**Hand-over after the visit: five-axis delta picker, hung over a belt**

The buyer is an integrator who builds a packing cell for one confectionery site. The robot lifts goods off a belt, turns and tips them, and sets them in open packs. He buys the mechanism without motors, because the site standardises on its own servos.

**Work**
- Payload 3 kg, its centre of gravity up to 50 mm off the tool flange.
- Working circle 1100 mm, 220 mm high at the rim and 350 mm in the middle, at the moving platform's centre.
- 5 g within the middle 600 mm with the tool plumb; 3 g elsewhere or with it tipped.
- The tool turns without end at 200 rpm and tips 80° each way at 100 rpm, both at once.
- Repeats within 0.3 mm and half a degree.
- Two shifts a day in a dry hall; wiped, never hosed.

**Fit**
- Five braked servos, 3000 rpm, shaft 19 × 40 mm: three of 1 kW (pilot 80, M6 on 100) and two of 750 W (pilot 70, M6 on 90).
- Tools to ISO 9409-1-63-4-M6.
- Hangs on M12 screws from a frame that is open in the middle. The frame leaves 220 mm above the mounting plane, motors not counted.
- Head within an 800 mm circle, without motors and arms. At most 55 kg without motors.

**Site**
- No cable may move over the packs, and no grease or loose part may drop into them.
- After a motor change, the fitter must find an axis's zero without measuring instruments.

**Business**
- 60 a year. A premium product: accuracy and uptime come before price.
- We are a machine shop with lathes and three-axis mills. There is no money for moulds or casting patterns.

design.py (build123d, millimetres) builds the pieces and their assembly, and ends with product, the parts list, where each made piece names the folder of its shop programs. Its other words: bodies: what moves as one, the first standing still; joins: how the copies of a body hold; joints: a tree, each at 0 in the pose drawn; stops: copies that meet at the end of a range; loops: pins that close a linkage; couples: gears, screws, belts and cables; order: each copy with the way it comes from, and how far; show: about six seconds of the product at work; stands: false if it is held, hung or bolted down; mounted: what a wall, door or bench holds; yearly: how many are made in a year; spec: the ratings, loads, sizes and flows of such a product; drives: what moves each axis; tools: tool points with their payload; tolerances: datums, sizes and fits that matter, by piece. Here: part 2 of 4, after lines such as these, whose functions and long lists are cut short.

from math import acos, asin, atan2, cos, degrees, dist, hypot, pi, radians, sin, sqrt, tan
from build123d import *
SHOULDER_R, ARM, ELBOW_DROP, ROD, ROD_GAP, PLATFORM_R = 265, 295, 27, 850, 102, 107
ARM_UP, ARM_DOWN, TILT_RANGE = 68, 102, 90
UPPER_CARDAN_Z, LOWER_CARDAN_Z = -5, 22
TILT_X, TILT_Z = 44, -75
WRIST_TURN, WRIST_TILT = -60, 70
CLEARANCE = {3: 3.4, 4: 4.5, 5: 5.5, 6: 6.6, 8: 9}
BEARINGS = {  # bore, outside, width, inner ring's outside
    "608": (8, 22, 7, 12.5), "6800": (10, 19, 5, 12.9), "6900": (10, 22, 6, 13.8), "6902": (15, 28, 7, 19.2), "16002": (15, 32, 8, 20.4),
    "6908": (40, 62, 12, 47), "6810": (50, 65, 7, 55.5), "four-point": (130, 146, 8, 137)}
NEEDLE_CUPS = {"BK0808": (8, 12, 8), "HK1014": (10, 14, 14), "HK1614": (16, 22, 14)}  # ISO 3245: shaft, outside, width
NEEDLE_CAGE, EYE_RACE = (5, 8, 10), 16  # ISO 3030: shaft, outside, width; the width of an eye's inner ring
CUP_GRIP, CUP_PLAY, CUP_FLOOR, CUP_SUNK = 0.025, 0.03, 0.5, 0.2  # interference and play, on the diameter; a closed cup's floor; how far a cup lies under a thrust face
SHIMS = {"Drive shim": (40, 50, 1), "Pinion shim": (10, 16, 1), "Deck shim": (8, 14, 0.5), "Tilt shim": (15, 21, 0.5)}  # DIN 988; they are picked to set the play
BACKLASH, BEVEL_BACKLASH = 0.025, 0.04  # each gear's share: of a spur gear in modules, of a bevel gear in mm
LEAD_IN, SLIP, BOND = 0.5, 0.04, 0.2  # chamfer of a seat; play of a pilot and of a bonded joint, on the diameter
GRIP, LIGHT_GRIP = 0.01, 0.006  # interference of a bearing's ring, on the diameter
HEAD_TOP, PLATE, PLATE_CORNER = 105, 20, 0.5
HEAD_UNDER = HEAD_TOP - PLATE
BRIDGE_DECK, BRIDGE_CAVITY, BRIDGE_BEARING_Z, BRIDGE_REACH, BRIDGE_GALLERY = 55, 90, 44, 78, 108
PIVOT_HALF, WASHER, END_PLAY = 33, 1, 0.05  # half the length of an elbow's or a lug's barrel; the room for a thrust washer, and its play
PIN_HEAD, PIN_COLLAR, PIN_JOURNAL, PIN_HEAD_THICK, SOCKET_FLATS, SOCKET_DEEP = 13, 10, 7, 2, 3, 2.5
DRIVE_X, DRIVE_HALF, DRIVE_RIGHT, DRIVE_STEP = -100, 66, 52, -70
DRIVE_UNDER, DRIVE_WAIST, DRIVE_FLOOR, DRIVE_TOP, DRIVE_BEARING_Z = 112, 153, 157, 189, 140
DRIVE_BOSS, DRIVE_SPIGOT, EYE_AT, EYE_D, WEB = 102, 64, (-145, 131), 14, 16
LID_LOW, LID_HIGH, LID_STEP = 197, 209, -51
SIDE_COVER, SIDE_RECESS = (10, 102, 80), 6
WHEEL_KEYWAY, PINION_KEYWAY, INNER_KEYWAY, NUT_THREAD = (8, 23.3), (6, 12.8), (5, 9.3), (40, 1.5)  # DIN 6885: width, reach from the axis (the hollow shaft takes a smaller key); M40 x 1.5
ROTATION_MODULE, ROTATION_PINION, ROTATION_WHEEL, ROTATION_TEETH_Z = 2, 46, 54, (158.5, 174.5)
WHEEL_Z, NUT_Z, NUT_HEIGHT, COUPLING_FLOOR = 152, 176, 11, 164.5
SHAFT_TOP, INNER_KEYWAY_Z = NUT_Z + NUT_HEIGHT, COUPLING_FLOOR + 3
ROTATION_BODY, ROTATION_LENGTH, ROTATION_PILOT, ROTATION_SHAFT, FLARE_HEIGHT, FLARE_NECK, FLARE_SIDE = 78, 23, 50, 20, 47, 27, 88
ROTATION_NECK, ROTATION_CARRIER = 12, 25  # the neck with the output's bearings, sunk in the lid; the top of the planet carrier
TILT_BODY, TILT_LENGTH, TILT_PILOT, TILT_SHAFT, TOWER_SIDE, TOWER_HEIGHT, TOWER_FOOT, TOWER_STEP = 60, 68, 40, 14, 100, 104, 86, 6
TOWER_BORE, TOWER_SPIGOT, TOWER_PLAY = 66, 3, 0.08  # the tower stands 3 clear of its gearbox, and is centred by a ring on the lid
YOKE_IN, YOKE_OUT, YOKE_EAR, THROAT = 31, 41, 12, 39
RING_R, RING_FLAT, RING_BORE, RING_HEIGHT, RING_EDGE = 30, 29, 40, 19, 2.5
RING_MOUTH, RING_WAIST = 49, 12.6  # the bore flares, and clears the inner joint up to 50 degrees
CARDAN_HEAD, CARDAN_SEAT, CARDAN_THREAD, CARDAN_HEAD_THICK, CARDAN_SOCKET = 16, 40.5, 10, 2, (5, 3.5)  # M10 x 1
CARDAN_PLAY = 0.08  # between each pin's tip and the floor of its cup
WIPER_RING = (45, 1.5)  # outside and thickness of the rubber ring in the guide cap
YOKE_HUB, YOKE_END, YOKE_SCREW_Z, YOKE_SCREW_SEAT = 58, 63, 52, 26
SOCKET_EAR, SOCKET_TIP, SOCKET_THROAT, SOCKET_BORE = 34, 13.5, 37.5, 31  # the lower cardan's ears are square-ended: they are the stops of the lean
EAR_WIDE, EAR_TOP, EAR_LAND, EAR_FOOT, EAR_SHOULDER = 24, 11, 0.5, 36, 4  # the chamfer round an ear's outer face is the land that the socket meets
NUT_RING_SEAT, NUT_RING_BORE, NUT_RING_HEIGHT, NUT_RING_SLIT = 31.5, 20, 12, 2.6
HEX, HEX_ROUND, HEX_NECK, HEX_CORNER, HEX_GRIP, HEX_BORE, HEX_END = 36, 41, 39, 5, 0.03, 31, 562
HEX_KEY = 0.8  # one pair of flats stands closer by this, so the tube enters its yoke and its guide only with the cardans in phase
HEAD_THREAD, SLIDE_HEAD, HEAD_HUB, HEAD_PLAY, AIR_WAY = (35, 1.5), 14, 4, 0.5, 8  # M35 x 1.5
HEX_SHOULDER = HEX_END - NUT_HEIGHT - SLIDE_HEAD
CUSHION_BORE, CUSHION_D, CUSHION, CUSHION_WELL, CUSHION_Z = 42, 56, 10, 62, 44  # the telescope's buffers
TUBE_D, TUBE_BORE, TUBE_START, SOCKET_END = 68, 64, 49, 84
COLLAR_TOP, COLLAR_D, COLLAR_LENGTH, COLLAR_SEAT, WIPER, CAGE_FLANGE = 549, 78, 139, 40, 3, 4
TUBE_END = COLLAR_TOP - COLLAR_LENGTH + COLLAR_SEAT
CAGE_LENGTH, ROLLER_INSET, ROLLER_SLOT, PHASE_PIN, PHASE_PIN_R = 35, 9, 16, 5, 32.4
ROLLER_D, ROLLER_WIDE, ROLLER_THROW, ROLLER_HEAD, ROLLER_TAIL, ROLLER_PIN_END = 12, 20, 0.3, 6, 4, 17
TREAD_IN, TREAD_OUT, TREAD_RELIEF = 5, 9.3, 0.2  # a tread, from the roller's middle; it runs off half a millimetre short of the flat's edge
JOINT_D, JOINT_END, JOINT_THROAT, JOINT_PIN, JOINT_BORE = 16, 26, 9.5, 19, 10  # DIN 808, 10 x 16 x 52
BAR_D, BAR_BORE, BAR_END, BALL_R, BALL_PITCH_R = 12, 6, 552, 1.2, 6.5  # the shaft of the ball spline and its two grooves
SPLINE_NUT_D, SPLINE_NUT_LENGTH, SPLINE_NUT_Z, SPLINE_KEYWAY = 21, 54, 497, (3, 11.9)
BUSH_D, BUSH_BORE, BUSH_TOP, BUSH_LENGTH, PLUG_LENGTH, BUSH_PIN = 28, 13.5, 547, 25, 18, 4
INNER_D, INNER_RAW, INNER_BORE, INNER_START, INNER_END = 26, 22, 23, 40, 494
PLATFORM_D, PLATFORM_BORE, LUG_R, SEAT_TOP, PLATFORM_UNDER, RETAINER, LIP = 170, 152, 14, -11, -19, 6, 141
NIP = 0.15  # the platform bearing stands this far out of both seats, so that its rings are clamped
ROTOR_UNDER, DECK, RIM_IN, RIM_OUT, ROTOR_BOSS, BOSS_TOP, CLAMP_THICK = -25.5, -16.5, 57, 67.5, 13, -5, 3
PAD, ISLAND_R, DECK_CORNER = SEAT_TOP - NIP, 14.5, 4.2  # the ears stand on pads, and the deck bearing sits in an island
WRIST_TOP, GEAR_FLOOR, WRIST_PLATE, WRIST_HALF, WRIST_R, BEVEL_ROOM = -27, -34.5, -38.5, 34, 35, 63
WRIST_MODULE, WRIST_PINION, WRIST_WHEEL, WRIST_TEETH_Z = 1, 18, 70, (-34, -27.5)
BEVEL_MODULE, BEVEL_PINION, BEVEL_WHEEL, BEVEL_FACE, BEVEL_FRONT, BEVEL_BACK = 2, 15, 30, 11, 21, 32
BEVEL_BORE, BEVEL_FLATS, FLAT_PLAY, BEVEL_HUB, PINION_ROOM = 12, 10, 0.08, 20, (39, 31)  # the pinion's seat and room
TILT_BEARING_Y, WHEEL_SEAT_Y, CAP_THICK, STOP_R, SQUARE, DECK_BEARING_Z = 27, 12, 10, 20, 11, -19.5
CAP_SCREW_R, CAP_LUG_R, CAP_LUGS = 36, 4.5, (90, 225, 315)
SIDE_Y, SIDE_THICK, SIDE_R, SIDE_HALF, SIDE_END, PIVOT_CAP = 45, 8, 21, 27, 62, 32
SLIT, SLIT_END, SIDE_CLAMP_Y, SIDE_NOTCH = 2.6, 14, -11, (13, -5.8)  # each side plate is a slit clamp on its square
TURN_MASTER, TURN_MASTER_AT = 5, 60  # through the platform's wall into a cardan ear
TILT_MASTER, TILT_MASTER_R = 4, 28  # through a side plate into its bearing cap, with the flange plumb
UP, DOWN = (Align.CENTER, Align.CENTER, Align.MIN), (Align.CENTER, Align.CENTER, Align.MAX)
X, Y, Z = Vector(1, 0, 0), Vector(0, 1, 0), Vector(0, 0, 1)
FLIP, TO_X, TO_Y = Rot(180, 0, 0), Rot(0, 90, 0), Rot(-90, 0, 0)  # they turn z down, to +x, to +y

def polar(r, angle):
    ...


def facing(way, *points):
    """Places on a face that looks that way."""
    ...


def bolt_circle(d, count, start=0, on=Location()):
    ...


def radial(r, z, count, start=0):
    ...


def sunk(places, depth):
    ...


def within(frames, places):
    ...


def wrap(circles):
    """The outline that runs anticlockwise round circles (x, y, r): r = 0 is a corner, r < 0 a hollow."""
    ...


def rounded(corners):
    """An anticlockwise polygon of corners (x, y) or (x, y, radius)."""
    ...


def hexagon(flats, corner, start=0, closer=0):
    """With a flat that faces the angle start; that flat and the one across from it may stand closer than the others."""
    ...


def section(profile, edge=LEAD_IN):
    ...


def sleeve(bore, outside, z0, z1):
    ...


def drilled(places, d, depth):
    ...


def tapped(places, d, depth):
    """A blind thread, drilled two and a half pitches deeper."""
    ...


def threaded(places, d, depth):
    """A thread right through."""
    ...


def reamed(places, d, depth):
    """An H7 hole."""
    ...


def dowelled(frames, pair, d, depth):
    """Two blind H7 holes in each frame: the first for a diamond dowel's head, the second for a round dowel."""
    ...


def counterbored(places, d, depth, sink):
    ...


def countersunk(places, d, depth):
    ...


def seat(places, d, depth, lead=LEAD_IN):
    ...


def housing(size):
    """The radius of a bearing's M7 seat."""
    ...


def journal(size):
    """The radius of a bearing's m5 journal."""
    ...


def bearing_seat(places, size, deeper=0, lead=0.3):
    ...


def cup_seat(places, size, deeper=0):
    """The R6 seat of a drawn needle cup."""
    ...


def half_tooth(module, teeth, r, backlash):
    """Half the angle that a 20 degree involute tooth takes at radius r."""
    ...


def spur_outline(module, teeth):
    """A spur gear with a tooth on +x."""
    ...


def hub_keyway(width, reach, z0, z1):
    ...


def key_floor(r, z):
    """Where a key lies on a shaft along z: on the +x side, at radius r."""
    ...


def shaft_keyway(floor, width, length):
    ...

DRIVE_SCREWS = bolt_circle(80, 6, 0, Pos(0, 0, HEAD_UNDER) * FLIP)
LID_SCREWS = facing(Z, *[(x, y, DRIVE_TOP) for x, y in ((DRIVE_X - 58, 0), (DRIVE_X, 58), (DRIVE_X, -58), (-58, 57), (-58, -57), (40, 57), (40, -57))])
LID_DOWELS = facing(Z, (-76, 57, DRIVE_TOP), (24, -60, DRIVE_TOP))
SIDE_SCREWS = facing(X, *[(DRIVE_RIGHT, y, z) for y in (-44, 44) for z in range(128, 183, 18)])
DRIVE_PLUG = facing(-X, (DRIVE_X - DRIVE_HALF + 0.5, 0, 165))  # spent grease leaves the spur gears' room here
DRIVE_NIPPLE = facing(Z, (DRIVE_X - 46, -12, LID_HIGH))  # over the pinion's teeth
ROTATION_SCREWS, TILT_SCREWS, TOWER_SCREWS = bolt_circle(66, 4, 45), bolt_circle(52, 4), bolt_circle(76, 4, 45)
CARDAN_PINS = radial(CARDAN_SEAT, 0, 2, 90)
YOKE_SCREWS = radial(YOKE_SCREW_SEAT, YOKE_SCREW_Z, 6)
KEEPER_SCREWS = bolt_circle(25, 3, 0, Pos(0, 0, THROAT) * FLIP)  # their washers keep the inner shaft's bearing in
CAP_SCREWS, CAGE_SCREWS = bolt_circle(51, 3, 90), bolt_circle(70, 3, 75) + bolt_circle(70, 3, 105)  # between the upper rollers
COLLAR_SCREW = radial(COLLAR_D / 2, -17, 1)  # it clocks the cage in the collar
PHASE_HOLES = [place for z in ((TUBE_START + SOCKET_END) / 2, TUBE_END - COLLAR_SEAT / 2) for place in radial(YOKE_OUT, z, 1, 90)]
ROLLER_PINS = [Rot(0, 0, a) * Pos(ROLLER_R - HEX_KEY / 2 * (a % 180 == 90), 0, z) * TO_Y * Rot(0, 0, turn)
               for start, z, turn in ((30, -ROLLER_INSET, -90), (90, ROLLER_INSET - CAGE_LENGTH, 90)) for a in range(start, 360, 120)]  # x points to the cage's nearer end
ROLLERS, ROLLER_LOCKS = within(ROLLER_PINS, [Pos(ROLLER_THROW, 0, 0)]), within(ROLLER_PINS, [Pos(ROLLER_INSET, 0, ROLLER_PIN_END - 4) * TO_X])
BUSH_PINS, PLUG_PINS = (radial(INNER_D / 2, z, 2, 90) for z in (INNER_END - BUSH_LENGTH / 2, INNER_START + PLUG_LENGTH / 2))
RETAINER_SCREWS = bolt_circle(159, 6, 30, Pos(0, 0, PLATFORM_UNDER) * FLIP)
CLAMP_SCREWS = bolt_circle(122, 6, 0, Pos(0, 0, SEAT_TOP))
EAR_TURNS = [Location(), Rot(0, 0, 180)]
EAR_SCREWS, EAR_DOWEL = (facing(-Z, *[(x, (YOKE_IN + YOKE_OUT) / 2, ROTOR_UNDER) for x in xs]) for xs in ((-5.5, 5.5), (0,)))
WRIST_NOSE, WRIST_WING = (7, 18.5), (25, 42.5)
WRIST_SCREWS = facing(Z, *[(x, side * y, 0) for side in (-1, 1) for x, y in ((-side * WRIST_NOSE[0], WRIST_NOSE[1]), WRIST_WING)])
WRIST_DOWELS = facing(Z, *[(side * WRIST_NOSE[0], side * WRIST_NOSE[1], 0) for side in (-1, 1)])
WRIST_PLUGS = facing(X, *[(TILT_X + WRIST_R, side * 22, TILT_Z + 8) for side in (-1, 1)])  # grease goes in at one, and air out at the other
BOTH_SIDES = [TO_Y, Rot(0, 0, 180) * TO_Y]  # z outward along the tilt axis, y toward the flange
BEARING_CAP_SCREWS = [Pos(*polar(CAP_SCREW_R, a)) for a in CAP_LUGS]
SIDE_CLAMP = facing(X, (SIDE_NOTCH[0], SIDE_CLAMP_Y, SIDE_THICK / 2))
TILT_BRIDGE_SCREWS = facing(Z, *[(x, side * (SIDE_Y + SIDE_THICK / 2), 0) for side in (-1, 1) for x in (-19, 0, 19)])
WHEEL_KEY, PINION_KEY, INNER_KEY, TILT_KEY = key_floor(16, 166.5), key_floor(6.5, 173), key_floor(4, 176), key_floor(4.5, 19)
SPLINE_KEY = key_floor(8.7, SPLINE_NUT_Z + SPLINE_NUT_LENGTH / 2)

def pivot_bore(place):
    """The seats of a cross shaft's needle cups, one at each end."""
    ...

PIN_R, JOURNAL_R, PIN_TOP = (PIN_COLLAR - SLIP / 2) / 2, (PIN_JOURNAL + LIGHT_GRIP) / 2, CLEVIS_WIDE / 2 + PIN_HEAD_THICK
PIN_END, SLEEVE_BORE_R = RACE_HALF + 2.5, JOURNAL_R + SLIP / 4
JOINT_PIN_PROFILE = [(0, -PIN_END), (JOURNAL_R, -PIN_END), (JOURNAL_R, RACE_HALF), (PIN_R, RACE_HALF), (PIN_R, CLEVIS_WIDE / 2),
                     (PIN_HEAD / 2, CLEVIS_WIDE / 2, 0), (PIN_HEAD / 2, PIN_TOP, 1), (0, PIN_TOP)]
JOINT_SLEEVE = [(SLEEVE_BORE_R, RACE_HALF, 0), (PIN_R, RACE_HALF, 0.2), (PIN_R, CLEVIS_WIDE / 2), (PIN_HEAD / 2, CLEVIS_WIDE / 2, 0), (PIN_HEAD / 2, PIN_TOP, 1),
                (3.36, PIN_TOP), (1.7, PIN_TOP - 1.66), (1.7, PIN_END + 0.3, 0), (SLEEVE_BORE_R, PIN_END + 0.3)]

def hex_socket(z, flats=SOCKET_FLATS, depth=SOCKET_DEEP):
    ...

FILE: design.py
def make_joint_pin():
    with BuildPart() as p:
        revolve(section(JOINT_PIN_PROFILE, 0.3), Axis.Z)
        hex_socket(PIN_TOP)
        drilled([Pos(0, 0, PIN_TOP)], SOCKET_FLATS, SOCKET_DEEP + 1)
        tapped([FLIP * Pos(0, 0, PIN_END)], 3, 8.5)
    return p.part


def make_joint_sleeve():
    with BuildPart() as p:
        revolve(section(JOINT_SLEEVE, 0.3), Axis.Z)
    return p.part


# ================================================================ Drive block
def drive_plan():
    return wrap([(DRIVE_X, 0, DRIVE_HALF), (DRIVE_RIGHT - 4, 4 - DRIVE_HALF, 4), (DRIVE_RIGHT - 4, DRIVE_HALF - 4, 4)])


def make_drive_housing():
    left = DRIVE_X - DRIVE_HALF
    with BuildPart() as p:
        extrude(Pos(0, 0, DRIVE_UNDER) * drive_plan(), DRIVE_TOP - DRIVE_UNDER)
        for side in (-1, 1):
            bay = rounded([(left, WEB / 2), (DRIVE_STEP, WEB / 2, 12), (DRIVE_STEP, DRIVE_HALF), (left, DRIVE_HALF)])
            extrude(Pos(0, 0, (DRIVE_UNDER + DRIVE_WAIST) / 2) * Rot(90 - 90 * side, 0, 0) * bay, (DRIVE_WAIST - DRIVE_UNDER) / 2, both=True, mode=Mode.SUBTRACT)
        extrude(Plane.XZ * rounded([(left, DRIVE_UNDER), (left + 9, DRIVE_UNDER), (left + 5, DRIVE_UNDER + 8), (left, DRIVE_WAIST)]), WEB, both=True, mode=Mode.SUBTRACT)
        drilled(facing(Y, (EYE_AT[0], WEB / 2, EYE_AT[1])), EYE_D, WEB)  # lifting eye
        with Locations((0, 0, DRIVE_UNDER)):
            Cylinder(DRIVE_BOSS / 2, DRIVE_UNDER - HEAD_TOP, align=DOWN)
            Cylinder((DRIVE_SPIGOT - SLIP) / 2, DRIVE_UNDER - HEAD_TOP + 5, align=DOWN)
        with BuildSketch(Plane.XY.offset(DRIVE_FLOOR)):  # the gears' room
            Circle(ROTATION_MODULE * (ROTATION_WHEEL / 2 + 2))
            with Locations((DRIVE_X, 0)):
                Circle(ROTATION_MODULE * (ROTATION_PINION / 2 + 2))
            Rectangle(-2 * DRIVE_X, 60)
        extrude(amount=DRIVE_TOP - DRIVE_FLOOR, mode=Mode.SUBTRACT)
        seat([Pos(0, 0, DRIVE_FLOOR)], 2 * housing("6908"), DRIVE_FLOOR - DRIVE_BEARING_Z)
        drilled([Pos(0, 0, HEAD_UNDER) * FLIP], 56, DRIVE_BEARING_Z - HEAD_UNDER)
        tapped(sunk(DRIVE_SCREWS, PLATE), 6, 17)
        tapped(LID_SCREWS, 6, 14)
        dowelled([Pos()], LID_DOWELS, 5, 9.5)
        tapped(SIDE_SCREWS, 4, 7.5)
        drilled(sunk(DRIVE_PLUG, -1), 12, 1)
        threaded(DRIVE_PLUG, 6, 16)
    return p.part


def make_drive_lid():
    under = lambda x: Pos(x, 0, DRIVE_TOP)
    with BuildPart() as p:
        extrude(under(0) * drive_plan(), LID_HIGH - DRIVE_TOP)
        with Locations((LID_STEP + DRIVE_HALF, 0, LID_LOW)):
            Box(2 * DRIVE_HALF, 2 * DRIVE_HALF, PLATE, align=UP, mode=Mode.SUBTRACT)
        revolve(section(sleeve(TILT_BODY + 2, TOWER_BORE - TOWER_PLAY, LID_LOW, LID_LOW + TOWER_SPIGOT), 0), Axis.Z)
        for x, z, pilot, deep in ((DRIVE_X, LID_HIGH, ROTATION_PILOT, ROTATION_NECK), (0, LID_LOW, TILT_PILOT, 3)):
            seat([Pos(x, 0, z)], pilot, deep + 0.5)
            drilled([Pos(x, 0, z)], 26, PLATE)
        countersunk([s * FLIP for s in within([under(DRIVE_X)], ROTATION_SCREWS) + within([under(0)], TILT_SCREWS)], 5, PLATE)
        drilled([s * FLIP for s in within([under(0)], TOWER_SCREWS)], CLEARANCE[5], LID_LOW - DRIVE_TOP)
        threaded(DRIVE_NIPPLE, 6, LID_HIGH - DRIVE_TOP)
        drilled(sunk(LID_SCREWS, -PLATE), CLEARANCE[6], PLATE)
        reamed(sunk(LID_DOWELS, -PLATE), 5, PLATE)
    return p.part


def make_side_cover():
    thick, wide, high = SIDE_COVER
    with BuildPart() as p:
        with BuildSketch(Plane.YZ.offset(DRIVE_RIGHT)):
            with Locations((0, LID_LOW - high / 2)):
                RectangleRounded(wide, high, 4)
        extrude(amount=thick)
        with BuildSketch(Plane.YZ.offset(DRIVE_RIGHT)):  # room for the wheel's teeth
            with Locations((0, sum(ROTATION_TEETH_Z) / 2)):
                RectangleRounded(60, 28, 6)
        extrude(amount=SIDE_RECESS, mode=Mode.SUBTRACT)
        drilled(sunk(SIDE_SCREWS, -thick), CLEARANCE[4], thick)
    return p.part


def tip(module, teeth):
    return module * (teeth / 2 + 1)


def toothed(profile, module, teeth, span):
    """A turned blank with teeth hobbed over that span."""
    revolve(section(profile, 0.3), Axis.Z)
    rim = Face(Wire.make_circle(tip(module, teeth) + 1)) - spur_outline(module, teeth)
    extrude(Pos(0, 0, span[0]) * rim, span[1] - span[0], dir=Z, mode=Mode.SUBTRACT)


def gear_rim(module, teeth, span):
    return [(tip(module, teeth), span[0], 0), (tip(module, teeth), span[1], 0)]


ROTATION_WHEEL_BLANK = [(20, WHEEL_Z), (23, WHEEL_Z), (23, WHEEL_Z + 1), (25, WHEEL_Z + 1), (25, ROTATION_TEETH_Z[0]), *gear_rim(ROTATION_MODULE, ROTATION_WHEEL, ROTATION_TEETH_Z),
                        (28, ROTATION_TEETH_Z[1]), (28, NUT_Z), (20, NUT_Z)]
ROTATION_PINION_BLANK = [(ROTATION_SHAFT / 2, ROTATION_TEETH_Z[0]), *gear_rim(ROTATION_MODULE, ROTATION_PINION, ROTATION_TEETH_Z),
                         (20, ROTATION_TEETH_Z[1]), (20, DRIVE_TOP - 2), (ROTATION_SHAFT / 2, DRIVE_TOP - 2)]
PINION_SCREW = key_floor(20.5, 180)


def make_rotation_wheel():
    with BuildPart() as p:
        toothed(ROTATION_WHEEL_BLANK, ROTATION_MODULE, ROTATION_WHEEL, ROTATION_TEETH_Z)
        hub_keyway(*WHEEL_KEYWAY, WHEEL_Z, NUT_Z)
        drilled(bolt_circle(76, 6, 30, Pos(0, 0, NUT_Z)), 16, NUT_Z - WHEEL_Z)
    return p.part


def make_rotation_pinion():
    with BuildPart() as p:
        toothed(ROTATION_PINION_BLANK, ROTATION_MODULE, ROTATION_PINION, ROTATION_TEETH_Z)
        hub_keyway(*PINION_KEYWAY, DRIVE_FLOOR, DRIVE_TOP)
        drilled(bolt_circle(60, 6, 30, Pos(0, 0, NUT_Z)), 16, NUT_Z - WHEEL_Z)
        threaded([PINION_SCREW], 6, 9)
    return p.part


# ================================================================ Outer cardans and telescope
YOKE_CUP = [(19, THROAT), (YOKE_IN, 10), (YOKE_IN, -YOKE_EAR, 0), (YOKE_OUT, -YOKE_EAR, 0), (YOKE_OUT, 10)]
over = lambda z: z - UPPER_CARDAN_Z  # a height on the head, from the upper cardan
SHAFT_SHOULDER = DRIVE_BEARING_Z - SHIMS["Drive shim"][2]  # the nut clamps wheel, inner ring and shim on it; the shim leaves the two bearings 0.02 of end play
HOLLOW_SHAFT = [(housing("6800"), THROAT), *YOKE_CUP, (29, THROAT), (29, over(BRIDGE_BEARING_Z) - 1), (27.5, over(BRIDGE_BEARING_Z) - 1), (27.5, over(BRIDGE_BEARING_Z)),
                (journal("6810"), over(BRIDGE_BEARING_Z)), (journal("6810"), over(BRIDGE_BEARING_Z) + 8), (24.5, over(BRIDGE_BEARING_Z) + 10), (24.5, over(SHAFT_SHOULDER)),
                (journal("6908"), over(SHAFT_SHOULDER)), (journal("6908"), over(WHEEL_Z)), (20, over(WHEEL_Z) + 0.5),
                (20, over(SHAFT_TOP), 1.2), (13, over(SHAFT_TOP)), (13, over(156)), (8, over(156), 0), (8, THROAT + 5, 0), (housing("6800"), THROAT + 5)]
NUT_RELIEF = (18.8, over(NUT_Z) - 2, over(NUT_Z) + 1)
TUBE_YOKE = [(HEX / 2 - 1, THROAT, 0), *YOKE_CUP, (YOKE_HUB / 2, THROAT), (YOKE_HUB / 2, YOKE_END, 1.5), (HEX / 2 - 1, YOKE_END, 0)]
SOCKET_YOKE = [(SOCKET_BORE / 2, SOCKET_THROAT), (SOCKET_EAR / 2 + 9, SOCKET_THROAT), (YOKE_IN, 10), (YOKE_IN, -SOCKET_TIP, 3), (YOKE_OUT, -SOCKET_TIP), (YOKE_OUT, 10),
               (YOKE_OUT + 1, THROAT), (TUBE_D / 2 + 3, SOCKET_END, 2), ((TUBE_D + BOND) / 2, SOCKET_END), ((TUBE_D + BOND) / 2, TUBE_START),
               (CUSHION_WELL / 2, TUBE_START), (CUSHION_WELL / 2, CUSHION_Z), (SOCKET_BORE / 2, CUSHION_Z)]


def phase_hole(place):
    drilled([place], 3, YOKE_OUT - TUBE_BORE / 2 + 0.5)


def cardan_holes(pins):
    drilled(sunk(pins, -5), CARDAN_HEAD, 5)
    threaded(pins, CARDAN_THREAD, CARDAN_SEAT - YOKE_IN + 2)


def yoke(profile, ear=((0, 0, YOKE_EAR),), half=YOKE_EAR, throat=THROAT):
    """A turned cup, milled away but for two ears along y."""
    revolve(section(profile), Axis.Z)
    wide, far = 2 * YOKE_OUT, 2 * HEX_END
    fork = wrap([*ear, (half + 9, throat - 9, -9), (wide, throat, 0), (wide, far, 0), (-wide, far, 0), (-wide, throat, 0), (-half - 9, throat - 9, -9)])
    extrude(Plane.XZ * fork, wide, both=True, mode=Mode.INTERSECT)
    cardan_holes(CARDAN_PINS)


def make_hollow_shaft():
    with BuildPart() as p:
        yoke(HOLLOW_SHAFT)
        revolve(section(sleeve(2 * NUT_RELIEF[0], 44, *NUT_RELIEF[1:]), 0), Axis.Z, mode=Mode.SUBTRACT)
        shaft_keyway(Pos(0, 0, over(0)) * WHEEL_KEY, 8, 18)
        tapped(KEEPER_SCREWS, 3, 8)
    return p.part


def make_tube_yoke():
    # It is warmed and shrunk on the hexagon tube's flats
    with BuildPart() as p:
        yoke(TUBE_YOKE)
        extrude(Pos(0, 0, THROAT - 8) * hexagon(HEX - HEX_GRIP, HEX_CORNER, 0, HEX_KEY), YOKE_END, mode=Mode.SUBTRACT)
        counterbored(sunk(YOKE_SCREWS, -4), 6, YOKE_SCREW_SEAT - HEX / 2 + 5, 4)
    return p.part


def make_socket_yoke():
    with BuildPart() as p:
        yoke(SOCKET_YOKE, [(side * SOCKET_EAR / 2, -SOCKET_TIP - 1, 0) for side in (-1, 1)], SOCKET_EAR / 2, SOCKET_THROAT)
        phase_hole(Rot(0, 0, -90) * PHASE_HOLES[0])
    return p.part


RING_BLANK = [(RING_BORE / 2, -RING_WAIST / 2), (RING_MOUTH / 2, -RING_HEIGHT / 2), (RING_R, -RING_HEIGHT / 2, RING_EDGE),
              (RING_R, RING_HEIGHT / 2, RING_EDGE), (RING_MOUTH / 2, RING_HEIGHT / 2), (RING_BORE / 2, RING_WAIST / 2)]


def make_cardan_ring():
    with BuildPart() as p:
        revolve(section(RING_BLANK), Axis.Z)
        Box(2 * RING_FLAT, 2 * RING_FLAT, RING_HEIGHT, mode=Mode.INTERSECT)
        cup_seat(radial(RING_FLAT, 0, 4), "BK0808")
        drilled(radial(RING_FLAT, 0, 4), 6, RING_FLAT / 2)  # a worn cup is pushed out here
    return p.part


TRUNNION_R, CUP_BOTTOM = NEEDLE_CUPS["BK0808"][0] / 2, RING_FLAT - NEEDLE_CUPS["BK0808"][2]
PIN_SHOULDER, PIN_TIP = RING_R - CARDAN_SEAT, CUP_BOTTOM + CUP_FLOOR + CARDAN_PLAY - CARDAN_SEAT  # the tips centre the ring, on the floors of its cups
CARDAN_PIN = [(0, PIN_TIP), (TRUNNION_R, PIN_TIP), (TRUNNION_R, PIN_SHOULDER), (CARDAN_THREAD / 2, PIN_SHOULDER, 0.6), (CARDAN_THREAD / 2, 0),
              (CARDAN_HEAD / 2 - 0.1, 0), (CARDAN_HEAD / 2 - 0.1, CARDAN_HEAD_THICK, 1), (0, CARDAN_HEAD_THICK)]
PIN_RELIEF = (CARDAN_THREAD / 2 - 0.7, -1.5, 0)


def make_cardan_pin():
    with BuildPart() as p:
        revolve(section(CARDAN_PIN, 0.3), Axis.Z)
        revolve(section(sleeve(2 * PIN_RELIEF[0], CARDAN_HEAD, *PIN_RELIEF[1:]), 0), Axis.Z, mode=Mode.SUBTRACT)
        hex_socket(CARDAN_HEAD_THICK, *CARDAN_SOCKET)
        drilled([Pos(0, 0, CARDAN_HEAD_THICK)], CARDAN_SOCKET[0], CARDAN_SOCKET[1] + 1)
    return p.part


NUT_RING_FLOOR, HEAD_SEAT_R = YOKE_SCREW_Z + NUT_RING_HEIGHT / 2, HEAD_THREAD[0] / 2
HEX_BLANK = [(NUT_RING_SEAT / 2, THROAT), (HEX_NECK / 2, THROAT, 2.5), (HEX_NECK / 2, YOKE_END), (HEX_ROUND / 2, YOKE_END, 0), (HEX_ROUND / 2, HEX_SHOULDER, 0), (HEAD_SEAT_R, HEX_SHOULDER),
             (HEAD_SEAT_R, HEX_END, 1), (HEX_BORE / 2, HEX_END), (HEX_BORE / 2, NUT_RING_FLOOR), (NUT_RING_SEAT / 2, NUT_RING_FLOOR)]
HEAD_RELIEF = (HEAD_SEAT_R - 1.1, HEX_END - NUT_HEIGHT - 3, HEX_END - NUT_HEIGHT)


def make_hexagon_tube():
    # Its flats are the rollers' tracks: induction-hardened to 60 HRC, ground parallel within 0.01, and thinly hard-chromed
    with BuildPart() as p:
        revolve(section(HEX_BLANK), Axis.Z)
        extrude(hexagon(HEX, 0, 0, HEX_KEY), HEX_END, mode=Mode.INTERSECT)
        revolve(section(sleeve(2 * HEAD_RELIEF[0], HEX_ROUND, *HEAD_RELIEF[1:]), 0), Axis.Z, mode=Mode.SUBTRACT)
        drilled(sunk(YOKE_SCREWS, YOKE_SCREW_SEAT - HEX / 2), CLEARANCE[6], 5)
    return p.part


NUT_RING = sleeve(NUT_RING_BORE, NUT_RING_SEAT - SLIP, -NUT_RING_HEIGHT / 2, NUT_RING_HEIGHT / 2)


def make_nut_ring():
    # The yoke's screws spread it, and it clamps the hexagon tube's wall to the yoke
    with BuildPart() as p:
        revolve(section(NUT_RING, 0.1), Axis.Z)
        with Locations((NUT_RING_SEAT / 2, 0, 0)):
            Box(NUT_RING_SEAT / 2, NUT_RING_SLIT, NUT_RING_HEIGHT, mode=Mode.SUBTRACT)
        threaded(radial(NUT_RING_SEAT / 2, 0, 6, 30), 6, 6)
    return p.part


SLIDE_HEAD_BLANK = [(HEAD_SEAT_R + SLIP, 0), (CUSHION_BORE / 2 + 0.3, 0), (CUSHION_BORE / 2 + 0.3, HEAD_HUB),
                    ((TUBE_BORE - HEAD_PLAY) / 2, HEAD_HUB, 1), ((TUBE_BORE - HEAD_PLAY) / 2, SLIDE_HEAD, 1), (HEAD_SEAT_R + SLIP, SLIDE_HEAD)]
TELESCOPE_BUFFER = sleeve(CUSHION_BORE, CUSHION_D, 0, CUSHION)


def make_slide_head():
    # It steadies the hexagon tube's end in the carbon tube; a buffer is stretched over its hub, and the air passes its rim
    with BuildPart() as p:
        revolve(section(SLIDE_HEAD_BLANK), Axis.Z)
        with PolarLocations(TUBE_BORE / 2, 6):
            Cylinder(AIR_WAY / 2, SLIDE_HEAD, align=UP, mode=Mode.SUBTRACT)
    return p.part


def make_telescope_buffer():
    # Cast polyurethane, 92 Shore A. One on the slide head meets the cage, and one in the socket meets the head's nut
    with BuildPart() as p:
        revolve(section(TELESCOPE_BUFFER), Axis.Z)
    return p.part


COLLAR_RIM, GUIDE_R = -WIPER - CAGE_FLANGE, (TUBE_BORE - 0.1) / 2
COLLAR = [((TUBE_D + BOND) / 2, -COLLAR_LENGTH), (COLLAR_D / 2 - 1.5, -COLLAR_LENGTH), (COLLAR_D / 2 - 1, -66), (COLLAR_D / 2 + 1, -58), (COLLAR_D / 2 + 1, -34),
          (COLLAR_D / 2, -30), (COLLAR_D / 2, COLLAR_RIM), (TUBE_BORE / 2, COLLAR_RIM), (TUBE_BORE / 2, COLLAR_SEAT - COLLAR_LENGTH), ((TUBE_D + BOND) / 2, COLLAR_SEAT - COLLAR_LENGTH)]
GUIDE_CAP = [(HEX / 2 - 1, -WIPER, 0), (COLLAR_D / 2, -WIPER, 0), (COLLAR_D / 2, 0), (HEX / 2 - 1, 0, 0)]
CAGE_BLANK = [(HEX / 2 - 1, -CAGE_LENGTH, 0), (GUIDE_R, -CAGE_LENGTH), (GUIDE_R, -CAGE_FLANGE), (COLLAR_D / 2, -CAGE_FLANGE, 0.2), (COLLAR_D / 2, 0, 0.2), (HEX / 2 - 1, 0, 0)]


def make_collar():
    with BuildPart() as p:
        revolve(section(COLLAR), Axis.Z)
        tapped(sunk(CAGE_SCREWS, -COLLAR_RIM), 3, 9.5)
        drilled(COLLAR_SCREW, CLEARANCE[3], 9)
        phase_hole(Pos(0, 0, -COLLAR_TOP) * PHASE_HOLES[1])
    return p.part


def make_telescope_tube():
    with BuildPart() as p:
        revolve(section(sleeve(TUBE_BORE, TUBE_D, TUBE_START, TUBE_END), 0), Axis.Z)
        for place in PHASE_HOLES:
            phase_hole(place)
    return p.part


def make_telescope_wiper():
    # Drawn as it sits on the hexagon tube; it is cut 0.2 tight on each flat
    outside, thick = WIPER_RING
    with BuildPart() as p:
        Cylinder(outside / 2, thick, align=UP)
        extrude(hexagon(HEX + SLIP, 0, 90, HEX_KEY), thick, mode=Mode.SUBTRACT)
    return p.part


def make_guide_cap():
    """It covers the rollers and holds the wiper; it is clear of the flats, and passes no torque."""
    with BuildPart() as p:
        revolve(section(GUIDE_CAP), Axis.Z)
        extrude(hexagon(HEX + 0.6, 1.6, 90, HEX_KEY), -WIPER, mode=Mode.SUBTRACT)
        drilled([Pos(0, 0, -WIPER) * FLIP], WIPER_RING[0] - 2 * SLIP, WIPER_RING[1])  # the wiper is pressed in, and the cage shuts it in
        countersunk(CAP_SCREWS, 3, WIPER)
    return p.part


ROLLER_HALF, ROLLER_HEAD_R, ROLLER_TAIL_R = ROLLER_WIDE / 2 + 0.1, (ROLLER_HEAD - SLIP / 2) / 2, (ROLLER_TAIL - SLIP / 2) / 2


def make_roller_cage():
    # Two tiers of three rollers, one on each flat of the hexagon tube; its flange passes their torque to the collar
    with BuildPart() as p:
        revolve(section(CAGE_BLANK), Axis.Z)
        extrude(hexagon(HEX + 2, HEX_CORNER, 30), -CAGE_LENGTH, mode=Mode.SUBTRACT)
        for pin in ROLLER_PINS:
            with BuildSketch(pin * Pos(ROLLER_INSET - ROLLER_SLOT, 0, 0) * TO_X):
                RectangleRounded(2 * ROLLER_HALF, ROLLER_D + 5, 2.2)
            extrude(amount=ROLLER_SLOT, mode=Mode.SUBTRACT)
        reamed(sunk(ROLLER_PINS, -GUIDE_R), ROLLER_HEAD, GUIDE_R)
        reamed(ROLLER_PINS, ROLLER_TAIL, GUIDE_R)
        threaded(ROLLER_LOCKS, 3, ROLLER_INSET - 2)
        countersunk(CAGE_SCREWS, 3, CAGE_FLANGE)
        tapped(CAP_SCREWS, 3, 6.5)
        tapped(sunk(within([Pos(0, 0, WIPER)], COLLAR_SCREW), (COLLAR_D - TUBE_BORE) / 2), 3, 6)
    return p.part


ROLLER_BORE_R, ROLLER_JOURNAL_R = NEEDLE_CAGE[1] / 2, NEEDLE_CAGE[0] / 2
TREAD = [(ROLLER_D / 2 - TREAD_RELIEF, TREAD_IN - 1), (ROLLER_D / 2, TREAD_IN), (ROLLER_D / 2, TREAD_OUT), (ROLLER_D / 2 - TREAD_RELIEF, ROLLER_WIDE / 2), (ROLLER_BORE_R, ROLLER_WIDE / 2)]
ROLLER = [(r, -z) for r, z in TREAD[::-1]] + TREAD
ROLLER_PIN = [(0, -ROLLER_PIN_END), (ROLLER_TAIL_R, -ROLLER_PIN_END), (ROLLER_TAIL_R, -ROLLER_HALF), (ROLLER_HEAD_R, -ROLLER_HALF, 0), (ROLLER_HEAD_R, ROLLER_PIN_END), (0, ROLLER_PIN_END)]

ECCENTRIC = [(0, -ROLLER_PIN_END), (ROLLER_JOURNAL_R, -ROLLER_PIN_END, 0), (ROLLER_JOURNAL_R, ROLLER_HALF), (ROLLER_HEAD, ROLLER_HALF, 0), (ROLLER_HEAD, ROLLER_PIN_END, 0), (0, ROLLER_PIN_END)]


def make_roller():
    # Its two treads run 7.15 off the middle of a flat. Its bore, hardened and ground to G6, is the raceway of two needle cages, which the walls of its slot keep in
    with BuildPart() as p:
        revolve(section(ROLLER, 0.2), Axis.Z)
    return p.part


def make_roller_pin():
    # Its journal is eccentric: a key turns it to set the roller, and a set screw locks it
    with BuildPart() as p:
        revolve(section(ROLLER_PIN, 0.3), Axis.Z)
        revolve(Pos(ROLLER_THROW, 0, 0) * section(ECCENTRIC), Axis((ROLLER_THROW, 0, 0), Z), mode=Mode.INTERSECT)
        hex_socket(ROLLER_PIN_END)
        drilled([Pos(0, 0, ROLLER_PIN_END)], SOCKET_FLATS, SOCKET_DEEP + 1)
    return p.part


# ================================================================ Inner shaft of axis 5
def cross_hole(z, turn=0, d=3):
    drilled([Rot(0, 0, turn) * Pos(JOINT_D, 0, z) * TO_X], d, 2 * JOINT_D)


def make_joint_yoke():
    """Half of a bought universal joint, ears along y."""
    with BuildPart() as p:
        revolve(section(sleeve(0, JOINT_D, -3.5, JOINT_END), 0.3), Axis.Z)
        fork = wrap([(0, 0, 3.4), (5.4, JOINT_THROAT - 2, -2), (JOINT_D, JOINT_THROAT, 0), (JOINT_D, JOINT_END, 0), (-JOINT_D, JOINT_END, 0), (-JOINT_D, JOINT_THROAT, 0), (-5.4, JOINT_THROAT - 2, -2)])
        extrude(Plane.XZ * fork, JOINT_D, both=True, mode=Mode.INTERSECT)
        Box(2 * JOINT_D, 10, 2 * JOINT_THROAT, mode=Mode.SUBTRACT)
        drilled([Pos(0, 0, JOINT_END)], JOINT_BORE, JOINT_END - JOINT_THROAT - 1)
        cross_hole(0, 90, 3.56)
        cross_hole(JOINT_PIN)
    return p.part


def make_joint_cross():
    with BuildPart() as p:
        Box(9.9, 9.9, 5)
        chamfer(edges().filter_by(Axis.Z), 2.5)
        for turn in ((90, 0, 0), (0, 90, 0)):
            Cylinder(1.75, JOINT_D - 0.6, rotation=turn)
    return p.part


STUB_R, STUB_START, PLUG_R = (JOINT_BORE - SLIP / 2) / 2, JOINT_THROAT + 2, (INNER_BORE - 0.1) / 2
INNER_SHAFT = [(0, STUB_START + 3.5), (2.02, STUB_START), (STUB_R, STUB_START), (STUB_R, THROAT - 2), (journal("6800"), THROAT - 1), (journal("6800"), THROAT + 5),
               (6.25, THROAT + 5), (6.25, over(159)), (12, over(159)), (12, over(DRIVE_TOP - 2)), (TILT_SHAFT / 2 + 0.01, over(DRIVE_TOP - 2)), (TILT_SHAFT / 2 + 0.01, over(COUPLING_FLOOR)), (0, over(COUPLING_FLOOR))]
INNER_BAR = [(BAR_BORE / 2, STUB_START), (STUB_R, STUB_START), (STUB_R, JOINT_END), (BAR_D / 2, JOINT_END), (BAR_D / 2, BAR_END, 1), (BAR_BORE / 2, BAR_END)]
INNER_PLUG = [(0, STUB_START), (STUB_R, STUB_START), (STUB_R, JOINT_END), (7, JOINT_END), (7, INNER_START - 8), (INNER_D / 2, INNER_START - 2), (INNER_D / 2, INNER_START),
              (PLUG_R, INNER_START), (PLUG_R, INNER_START + PLUG_LENGTH), (0, INNER_START + PLUG_LENGTH)]
INNER_TUBE = [*sleeve(INNER_BORE, INNER_D, INNER_START, INNER_END), (INNER_BORE / 2, INNER_END - BUSH_LENGTH - 1), (INNER_RAW / 2, INNER_END - BUSH_LENGTH - 2),
              (INNER_RAW / 2, INNER_START + PLUG_LENGTH + 2), (INNER_BORE / 2, INNER_START + PLUG_LENGTH + 1)]  # both ends are bored
BUSH_SEAT_R, BUSH_KEYWAY_Z = (SPLINE_NUT_D + SLIP) / 2, SPLINE_KEY.position.Z - 8
INNER_BUSH = [(BUSH_BORE / 2, INNER_END - BUSH_LENGTH), (PLUG_R, INNER_END - BUSH_LENGTH), (PLUG_R, INNER_END), (BUSH_D / 2, INNER_END),
              (BUSH_D / 2, BUSH_TOP, 1), (BUSH_SEAT_R, BUSH_TOP), (BUSH_SEAT_R, SPLINE_NUT_Z), (BUSH_BORE / 2, SPLINE_NUT_Z)]


def make_inner_shaft():
    with BuildPart() as p:
        revolve(section(INNER_SHAFT), Axis.Z)
        hub_keyway(*INNER_KEYWAY, over(INNER_KEYWAY_Z), over(DRIVE_TOP))
        cross_hole(JOINT_PIN)
    return p.part


def make_inner_bar():
    """The shaft of a bought ball spline. With its two grooves, it enters the nut only with the universal joints in phase."""
    with BuildPart() as p:
        revolve(section(INNER_BAR), Axis.Z)
        with PolarLocations(BALL_PITCH_R, 2, 90):
            Cylinder(BALL_R, BAR_END, align=UP, mode=Mode.SUBTRACT)
        cross_hole(JOINT_PIN)
    return p.part


def make_spline_nut():
    with BuildPart() as p:
        revolve(section(sleeve(BAR_D + 0.2, SPLINE_NUT_D, SPLINE_NUT_Z, SPLINE_NUT_Z + SPLINE_NUT_LENGTH)), Axis.Z)
        with Locations(*bolt_circle(2 * BALL_PITCH_R, 2, 90, Pos(0, 0, SPLINE_KEY.position.Z))):
            Cylinder(BALL_R - SLIP / 2, SPLINE_NUT_LENGTH - 10)
        shaft_keyway(SPLINE_KEY, 3, 15)
    return p.part


def make_inner_tube():
    with BuildPart() as p:
        revolve(section(INNER_TUBE, 0.3), Axis.Z)
        drilled(BUSH_PINS + PLUG_PINS, 3, 3)
    return p.part


def make_inner_plug():
    with BuildPart() as p:
        revolve(section(INNER_PLUG), Axis.Z)
        drilled(PLUG_PINS, 3, BUSH_PIN + 0.2)
        cross_hole(JOINT_PIN)
    return p.part


def make_inner_bush():
    # It holds the spline's nut on a key and with retaining compound. Bush and plug are bonded in the tube, where 3.2 N m at full lean is 0.3 MPa;
    # their pins set the phase, and are shut in by blind holes and by the epoxy
    with BuildPart() as p:
        revolve(section(INNER_BUSH), Axis.Z)
        hub_keyway(*SPLINE_KEYWAY, BUSH_KEYWAY_Z, BUSH_TOP)
        drilled(BUSH_PINS, 3, BUSH_PIN + 0.2)
    return p.part


# ================================================================ Platform
PLATFORM_SEAT, PLATFORM_STOCK = (BEARINGS["four-point"][1] + SLIP) / 2, 125
PLATFORM_BLANK = [(PLATFORM_SEAT, PLATFORM_UNDER + NIP), (PLATFORM_D / 2, PLATFORM_UNDER + NIP), (PLATFORM_D / 2, -LUG_R), (PLATFORM_STOCK, -LUG_R, 0), (PLATFORM_STOCK, LUG_R, 0),
                  (PLATFORM_BORE / 2, LUG_R), (PLATFORM_BORE / 2, SEAT_TOP + 3), (LIP / 2, SEAT_TOP + 3), (LIP / 2, SEAT_TOP), (PLATFORM_SEAT, SEAT_TOP)]


def make_platform():
    with BuildPart() as p:
        with BuildSketch(Plane.XY.offset(-LUG_R)):
            Circle(PLATFORM_D / 2)
            with PolarLocations(PLATFORM_R / 2, 3):
                Rectangle(PLATFORM_R, 2 * PIVOT_HALF)
            fillet([v for v in vertices() if abs(hypot(v.X, v.Y) - PLATFORM_D / 2) < 0.01], 10)
        extrude(amount=2 * LUG_R)
        Cylinder(PLATFORM_D / 2, -PLATFORM_UNDER, align=DOWN)
        lugs = bolt_circle(2 * PLATFORM_R, 3)
        with Locations(*lugs):
            Cylinder(LUG_R, 2 * PIVOT_HALF, rotation=(90, 0, 0))
        revolve(section(PLATFORM_BLANK), Axis.Z, mode=Mode.INTERSECT)
        tapped(sunk(RETAINER_SCREWS, NIP), 4, 7.5)
        tapped(facing(Z, *[(83, side * y, LUG_R) for side in (-1, 1) for y in (13, 23)]), 3, 6)  # for the holder of the tool's hoses
        reamed(radial(PLATFORM_D / 2, 0, 1, TURN_MASTER_AT), TURN_MASTER, (PLATFORM_D - PLATFORM_BORE) / 2 + 1)
        for lug in lugs:
            pivot_bore(lug)
    return p.part


RETAINER_RING = sleeve(LIP, PLATFORM_D, PLATFORM_UNDER - RETAINER, PLATFORM_UNDER)
CLAMP_RING = sleeve(2 * RIM_IN, 2 * RIM_OUT, SEAT_TOP, SEAT_TOP + CLAMP_THICK)


def make_retainer():
    with BuildPart() as p:
        revolve(section(RETAINER_RING), Axis.Z)
        countersunk(sunk(RETAINER_SCREWS, -RETAINER), 4, RETAINER)
    return p.part


def make_clamp_ring():
    with BuildPart() as p:
        revolve(section(CLAMP_RING, 0.3), Axis.Z)
        countersunk(sunk(CLAMP_SCREWS, -CLAMP_THICK), 3, CLAMP_THICK)
    return p.part


ROTOR_SEAT = (BEARINGS["four-point"][0] - SLIP) / 2
ROTOR_BLANK = [(0, ROTOR_UNDER), (RIM_OUT, ROTOR_UNDER), (RIM_OUT, PLATFORM_UNDER), (ROTOR_SEAT, PLATFORM_UNDER), (ROTOR_SEAT, PAD),
               (ROTOR_BOSS, PAD), (ROTOR_BOSS, BOSS_TOP), (0, BOSS_TOP)]


def make_cardan_ear():
    top, half, foot = LOWER_CARDAN_Z + EAR_TOP, EAR_WIDE / 2, EAR_FOOT / 2
    side = [(foot, PAD), (foot, EAR_SHOULDER, 1), (half, EAR_SHOULDER, 3.2), (half, top, 2)]
    with BuildPart() as p:
        extrude(Plane.XZ.offset(-YOKE_OUT) * rounded(side + [(-x, *rest) for x, *rest in side[::-1]]), YOKE_OUT - YOKE_IN)
        chamfer(faces().sort_by(Axis.Y)[-1].edges(), EAR_LAND)
        cardan_holes(within([Pos(0, 0, LOWER_CARDAN_Z)], CARDAN_PINS[:1]))
        tapped(sunk(EAR_SCREWS, PAD - ROTOR_UNDER), 4, 12)
        reamed(sunk(EAR_DOWEL, PAD - ROTOR_UNDER), 3, 6)
        reamed(facing(Y, (0, YOKE_OUT, 0)), TURN_MASTER, YOKE_OUT - YOKE_IN)
    return p.part


def make_rotor():
    """The hub of axis 4: it carries the lower cardan's ears, and the wrist under it."""
    wrist, island = lambda z: Rot(0, 0, WRIST_TURN) * Pos(0, 0, z), polar(TILT_X, WRIST_TURN)
    with BuildPart() as p:
        revolve(section(ROTOR_BLANK), Axis.Z)
        with BuildSketch(Plane.XY.offset(DECK)) as deck:
            Circle(RIM_IN)
            Circle(ROTOR_BOSS, mode=Mode.SUBTRACT)
            with Locations(island):
                Circle(ISLAND_R, mode=Mode.SUBTRACT)
            with PolarLocations((YOKE_IN + YOKE_OUT) / 2, 2, 90):
                Rectangle(YOKE_OUT - YOKE_IN, EAR_FOOT, mode=Mode.SUBTRACT)
            fillet([v for v in deck.vertices() if abs(dist((v.X, v.Y), island) - ISLAND_R) < 0.01], DECK_CORNER)
        extrude(amount=PAD - DECK, mode=Mode.SUBTRACT)
        for side in (-1, 1):
            window = [(*polar(r, side * a), size) for r, a, size in ((48, 76, 7), (48, 95, 7.5), (48, 113, 7), (31, 97, 7), (31, 84, 7))]
            extrude(wrist(ROTOR_UNDER) * wrap(window[::side]), DECK - ROTOR_UNDER, mode=Mode.SUBTRACT)
        countersunk(within(EAR_TURNS, EAR_SCREWS), 4, PAD - ROTOR_UNDER)
        reamed([d * FLIP for d in sunk(within(EAR_TURNS, EAR_DOWEL), PAD - ROTOR_UNDER)], 3, 6)
        bearing_seat([Pos(0, 0, BOSS_TOP)], "6800")
        bearing_seat([Pos(0, 0, ROTOR_UNDER) * FLIP], "6900")
        drilled([Pos(0, 0, BOSS_TOP)], 16, BOSS_TOP - ROTOR_UNDER)
        second, (_, outside, width, _) = [wrist(ROTOR_UNDER) * Pos(TILT_X, 0, 0) * FLIP], BEARINGS["608"]
        seat(second, outside + GRIP, DECK_BEARING_Z + width - ROTOR_UNDER)  # a sliding fit: the deck bearing comes up with the wrist
        drilled(second, 16, PAD - ROTOR_UNDER)
        countersunk(within([wrist(DECK)], WRIST_SCREWS), 4, DECK - ROTOR_UNDER)
        reamed([d * FLIP for d in within([wrist(ROTOR_UNDER)], WRIST_DOWELS)], 4, 6)
        tapped(sunk(CLAMP_SCREWS, NIP), 3, 6.5)
    return p.part


# ================================================================ Wrist: x forward, y along the tilt axis
def wrist_plan():
    half = [(-WRIST_NOSE[0], WRIST_NOSE[1], 5), (*WRIST_WING, 5)]
    return wrap([(0, 0, 16), *[(x, -y, r) for x, y, r in half], (TILT_X, 0, tip(WRIST_MODULE, WRIST_WHEEL) + 4), *half[::-1]])


def make_wrist_lid():
    # It shuts the grease in; the pinion, which turns in the rotor's bearings, passes through it
    top = Pos(0, 0, ROTOR_UNDER)
    with BuildPart() as p:
        extrude(top * wrist_plan(), WRIST_TOP - ROTOR_UNDER)
        drilled([top], 2 * tip(WRIST_MODULE, WRIST_PINION) + 1, PLATE)
        drilled([top * Pos(TILT_X, 0, 0)], 13.5, PLATE)
        drilled(within([top], WRIST_SCREWS + WRIST_DOWELS), CLEARANCE[4], PLATE)
    return p.part


def make_wrist_housing():
    top, axis = Pos(0, 0, WRIST_TOP), Pos(TILT_X, 0, TILT_Z)
    with BuildPart() as p:
        extrude(top * wrist_plan(), WRIST_PLATE - WRIST_TOP)
        belly = (TILT_X, TILT_Z, WRIST_R)
        box = wrap([belly, (TILT_X, TILT_Z - CAP_SCREW_R, CAP_LUG_R), belly, (TILT_X + WRIST_R, WRIST_PLATE, 0), (TILT_X - WRIST_R, WRIST_PLATE, 0)])
        extrude(Plane.XZ * box, WRIST_HALF, both=True)
        with BuildSketch(Plane.XY.offset(GEAR_FLOOR)):  # the spur gears' room
            Circle(tip(WRIST_MODULE, WRIST_PINION) + 1)
            with Locations((TILT_X, 0)):
                Circle(tip(WRIST_MODULE, WRIST_WHEEL) + 1)
            with Locations((TILT_X / 4, 0)):
                Rectangle(TILT_X / 2, 18)
        extrude(amount=WRIST_TOP - GEAR_FLOOR, mode=Mode.SUBTRACT)
        with BuildSketch(Plane.XZ):  # the bevel gears' room
            with Locations((TILT_X, TILT_Z)):
                Circle(BEVEL_ROOM / 2)
                RectangleRounded(*PINION_ROOM, 6.5, align=(Align.CENTER, Align.MIN))
        extrude(amount=WRIST_HALF, both=True, mode=Mode.SUBTRACT)
        bearing_seat([Pos(TILT_X, 0, GEAR_FLOOR)], "16002")
        drilled([Pos(TILT_X, 0, GEAR_FLOOR)], 29, 14)
        tapped(within([top], WRIST_SCREWS), 4, 7)
        reamed(within([top], WRIST_DOWELS), 4, 7)
        threaded(WRIST_PLUGS, 4, 6)
        tapped(within([axis * side * Pos(0, 0, WRIST_HALF) for side in BOTH_SIDES], BEARING_CAP_SCREWS), 3, 7.5)
    return p.part


STUB_TOP, DECK_SHOULDER = LOWER_CARDAN_Z - STUB_START, DECK_BEARING_Z - SHIMS["Deck shim"][2]
WRIST_PINION_BLANK = [(0, WRIST_TEETH_Z[0]), *gear_rim(WRIST_MODULE, WRIST_PINION, WRIST_TEETH_Z), (6.25, WRIST_TEETH_Z[1]), (6.25, ROTOR_UNDER),
                      (journal("6900"), ROTOR_UNDER), (journal("6800"), BOSS_TOP), (STUB_R, BOSS_TOP + 0.5), (STUB_R, STUB_TOP), (0, STUB_TOP)]
BEVEL_SEAT_R, BEVEL_FLAT, DECK_TOP = BEVEL_BORE / 2 + GRIP, BEVEL_FLATS / 2 - FLAT_PLAY, DECK_BEARING_Z + BEARINGS["608"][2]
WRIST_WHEEL_BLANK = [(0, TILT_Z + BEVEL_FRONT), (BEVEL_SEAT_R, TILT_Z + BEVEL_FRONT), (BEVEL_SEAT_R, TILT_Z + BEVEL_BACK), (journal("16002"), TILT_Z + BEVEL_BACK),
                     (journal("16002"), GEAR_FLOOR), (10, GEAR_FLOOR), (10, WRIST_TEETH_Z[0]), *gear_rim(WRIST_MODULE, WRIST_WHEEL, WRIST_TEETH_Z),
                     (6, WRIST_TEETH_Z[1]), (6, DECK_SHOULDER), (journal("608"), DECK_SHOULDER), (journal("608"), DECK_TOP), (0, DECK_TOP)]
PINION_PHASE = 180 / WRIST_PINION


def make_wrist_pinion():
    with BuildPart() as p:
        toothed(WRIST_PINION_BLANK, WRIST_MODULE, WRIST_PINION, WRIST_TEETH_Z)
        cross_hole(LOWER_CARDAN_Z - JOINT_PIN, -PINION_PHASE)
    return p.part


def make_wrist_wheel():
    # At axis 5's limit of 25 N m its 16002 bears 1710 N of a static 2850, and its 608 bears 590 of 1370
    with BuildPart() as p:
        toothed(WRIST_WHEEL_BLANK, WRIST_MODULE, WRIST_WHEEL, WRIST_TEETH_Z)
        drilled(bolt_circle(42, 6, 0, Pos(0, 0, WRIST_TOP)), 16, 10)
        with Locations(*[(0, side * (BEVEL_FLAT + 1), TILT_Z) for side in (-1, 1)]):  # the bevel pinion is pressed on the round, and two flats, bedded in retaining compound, drive it
            Box(BEVEL_BORE, 2, BEVEL_BACK, align=UP, mode=Mode.SUBTRACT)
    return p.part


def bevel(teeth, mate, bore, hub, front, back, gap_at):
    """A straight bevel gear with its apex at the origin and its hub up z."""
    cone, reach = atan2(teeth, mate), BEVEL_MODULE * hypot(teeth, mate) / 2
    toe, virtual = 1 - BEVEL_FACE / reach, teeth / cos(cone)
    on = lambda h, f=1: (f * (reach * sin(cone) + h * cos(cone)), f * (reach * cos(cone) - h * sin(cone)))
    deep = -1.7 * BEVEL_MODULE
    revolve(section([(bore / 2, front), (on(deep, toe)[0], front), on(BEVEL_MODULE, toe), on(BEVEL_MODULE), on(deep), (hub / 2, on(deep)[1]), (hub / 2, back), (bore / 2, back)], 0), Axis.Z)
    pitch, gap = BEVEL_MODULE * virtual / 2, []
    for side, heights in ((-1, (-1.2, -0.5, 0, 0.5, 1.2)), (1, (1.2, 0.5, 0, -0.5, -1.2))):
        for r in (pitch + h * BEVEL_MODULE for h in heights):
            half = pi / virtual - half_tooth(BEVEL_MODULE, virtual, r, BEVEL_BACKLASH)
            x, z = on(r * cos(half) - pitch)
            gap.append(Vector(x, side * r * sin(half), z))
    cutter = Solid.make_loft([Wire.make_polygon([v * f for v in gap]) for f in (toe - 0.1, 1.1)], ruled=True)
    with PolarLocations(0, teeth, gap_at):
        add(cutter, mode=Mode.SUBTRACT)


def make_bevel_pinion():
    # The flanks see 880 MPa at axis 5's 21 N m, and 950 at its limit
    with BuildPart() as p:
        bevel(BEVEL_PINION, BEVEL_WHEEL, BEVEL_FLATS - 1, BEVEL_HUB, BEVEL_FRONT, BEVEL_BACK, 90 + 180 / BEVEL_PINION)
        with BuildSketch():
            Circle(BEVEL_BORE / 2)
            Rectangle(BEVEL_BORE + 1, BEVEL_FLATS, mode=Mode.INTERSECT)
        extrude(amount=BEVEL_BACK, mode=Mode.SUBTRACT)
    return p.part


TILT_SHOULDER = TILT_BEARING_Y - SHIMS["Tilt shim"][2]


def make_bevel_wheel():
    with BuildPart() as p:
        bevel(BEVEL_WHEEL, BEVEL_PINION, 15, 27, WHEEL_SEAT_Y, TILT_SHOULDER, WRIST_TILT - 90)
        hub_keyway(5, 9.8, 0, TILT_BEARING_Y)
    return p.part


TILT_END, TILT_R = SIDE_Y + SIDE_THICK - 0.2, journal("6902")
TILT_SHAFT_BLANK = [(0, -TILT_END), (TILT_R, -TILT_END), (TILT_R, -TILT_SHOULDER), (9, -TILT_SHOULDER), (9, WHEEL_SEAT_Y), (TILT_R, WHEEL_SEAT_Y), (TILT_R, TILT_END), (0, TILT_END)]


def make_tilt_shaft():
    with BuildPart() as p:
        revolve(section(TILT_SHAFT_BLANK), Axis.Z)
        for end in (Location(), FLIP):
            with BuildSketch(end * Pos(0, 0, SIDE_Y)):
                Circle(SQUARE)
                Rectangle(SQUARE - SLIP / 2, SQUARE - SLIP / 2, mode=Mode.SUBTRACT)
            extrude(amount=SIDE_THICK, mode=Mode.SUBTRACT)
            tapped([end * Pos(0, 0, TILT_END)], 4, 10.5)
        shaft_keyway(TILT_KEY, 5, 12)
    return p.part


CAP_SPIGOT, CAP_BLANK_R = TILT_BEARING_Y - WRIST_HALF, CAP_SCREW_R + CAP_LUG_R + 0.5
BEARING_CAP = [(housing("6902"), CAP_SPIGOT), ((BEVEL_ROOM - SLIP) / 2, CAP_SPIGOT), ((BEVEL_ROOM - SLIP) / 2, 0), (CAP_BLANK_R, 0, 0), (CAP_BLANK_R, CAP_THICK, 0),
               (13, CAP_THICK), (13, CAP_THICK - 7.3), (11.5, CAP_THICK - 7.3), (11.5, 0), (housing("6902"), 0)]
GROOVE_WIDE, GROOVE_DEEP, STOP_PIN, STOP_PIN_IN = 6, 4.5, 5, 5


def make_bearing_cap():
    short = 90 - TILT_RANGE + degrees((GROOVE_WIDE - STOP_PIN) / 2 / STOP_R)
    with BuildPart() as p:
        revolve(section(BEARING_CAP), Axis.Z)
        outline = wrap([circle for a in CAP_LUGS for circle in ((*polar(CAP_SCREW_R, a), CAP_LUG_R), (0, 0, WRIST_R))])
        extrude(outline, CAP_THICK, both=True, mode=Mode.INTERSECT)
        with BuildSketch(Plane.XY.offset(CAP_THICK)):  # the groove that ends the tilt
            SlotArc(Edge.make_circle(STOP_R, start_angle=short, end_angle=180 - short), GROOVE_WIDE)
        extrude(amount=GROOVE_DEEP, both=True, mode=Mode.SUBTRACT)
        countersunk(sunk(BEARING_CAP_SCREWS, -CAP_THICK), 3, CAP_THICK)
        reamed([Pos(0, TILT_MASTER_R, CAP_THICK)], TILT_MASTER, 6)
    return p.part


def make_side_plate():
    # Its screw squeezes the square with 7 kN, so the flats stay shut up to 24 N m a plate. The gears leave axis 5 with 0.2 degrees of lost motion
    with BuildPart() as p:
        extrude(wrap([(0, 0, SIDE_R), (SIDE_HALF, SIDE_END, 0), (-SIDE_HALF, SIDE_END, 0)]), SIDE_THICK)
        Box(SQUARE, SQUARE, SIDE_THICK, align=UP, mode=Mode.SUBTRACT)
        with BuildSketch():
            with Locations((0, SLIT_END - SIDE_R)):
                SlotOverall(2 * SIDE_R, SLIT, rotation=90)
            with Locations(SIDE_NOTCH):
                RectangleRounded(SIDE_R, SIDE_R, 1.6, align=(Align.MIN, Align.MAX))
        extrude(amount=SIDE_THICK, mode=Mode.SUBTRACT)
        drilled(SIDE_CLAMP, CLEARANCE[4], SIDE_NOTCH[0])
        tapped(sunk(SIDE_CLAMP, SIDE_NOTCH[0]), 4, 13.2)
        reamed([Pos(0, STOP_R, 0) * FLIP], STOP_PIN, STOP_PIN_IN)  # the floor of the cap's groove shuts the pin in
        reamed([Pos(0, TILT_MASTER_R, 0) * FLIP], TILT_MASTER, SIDE_THICK)
        tapped(facing(Y, *[(s.position.X, SIDE_END, SIDE_THICK / 2) for s in TILT_BRIDGE_SCREWS[:3]]), 3, 7.5)
    return p.part


PIVOT_CAP_PROFILE = [(CLEARANCE[4] / 2, 0, 0), (PIVOT_CAP / 2, 0, 0), (PIVOT_CAP / 2, 3, 1), (4.48, 3), (CLEARANCE[4] / 2, 0.77)]


def make_pivot_cap():
    with BuildPart() as p:
        revolve(section(PIVOT_CAP_PROFILE), Axis.Z)
    return p.part
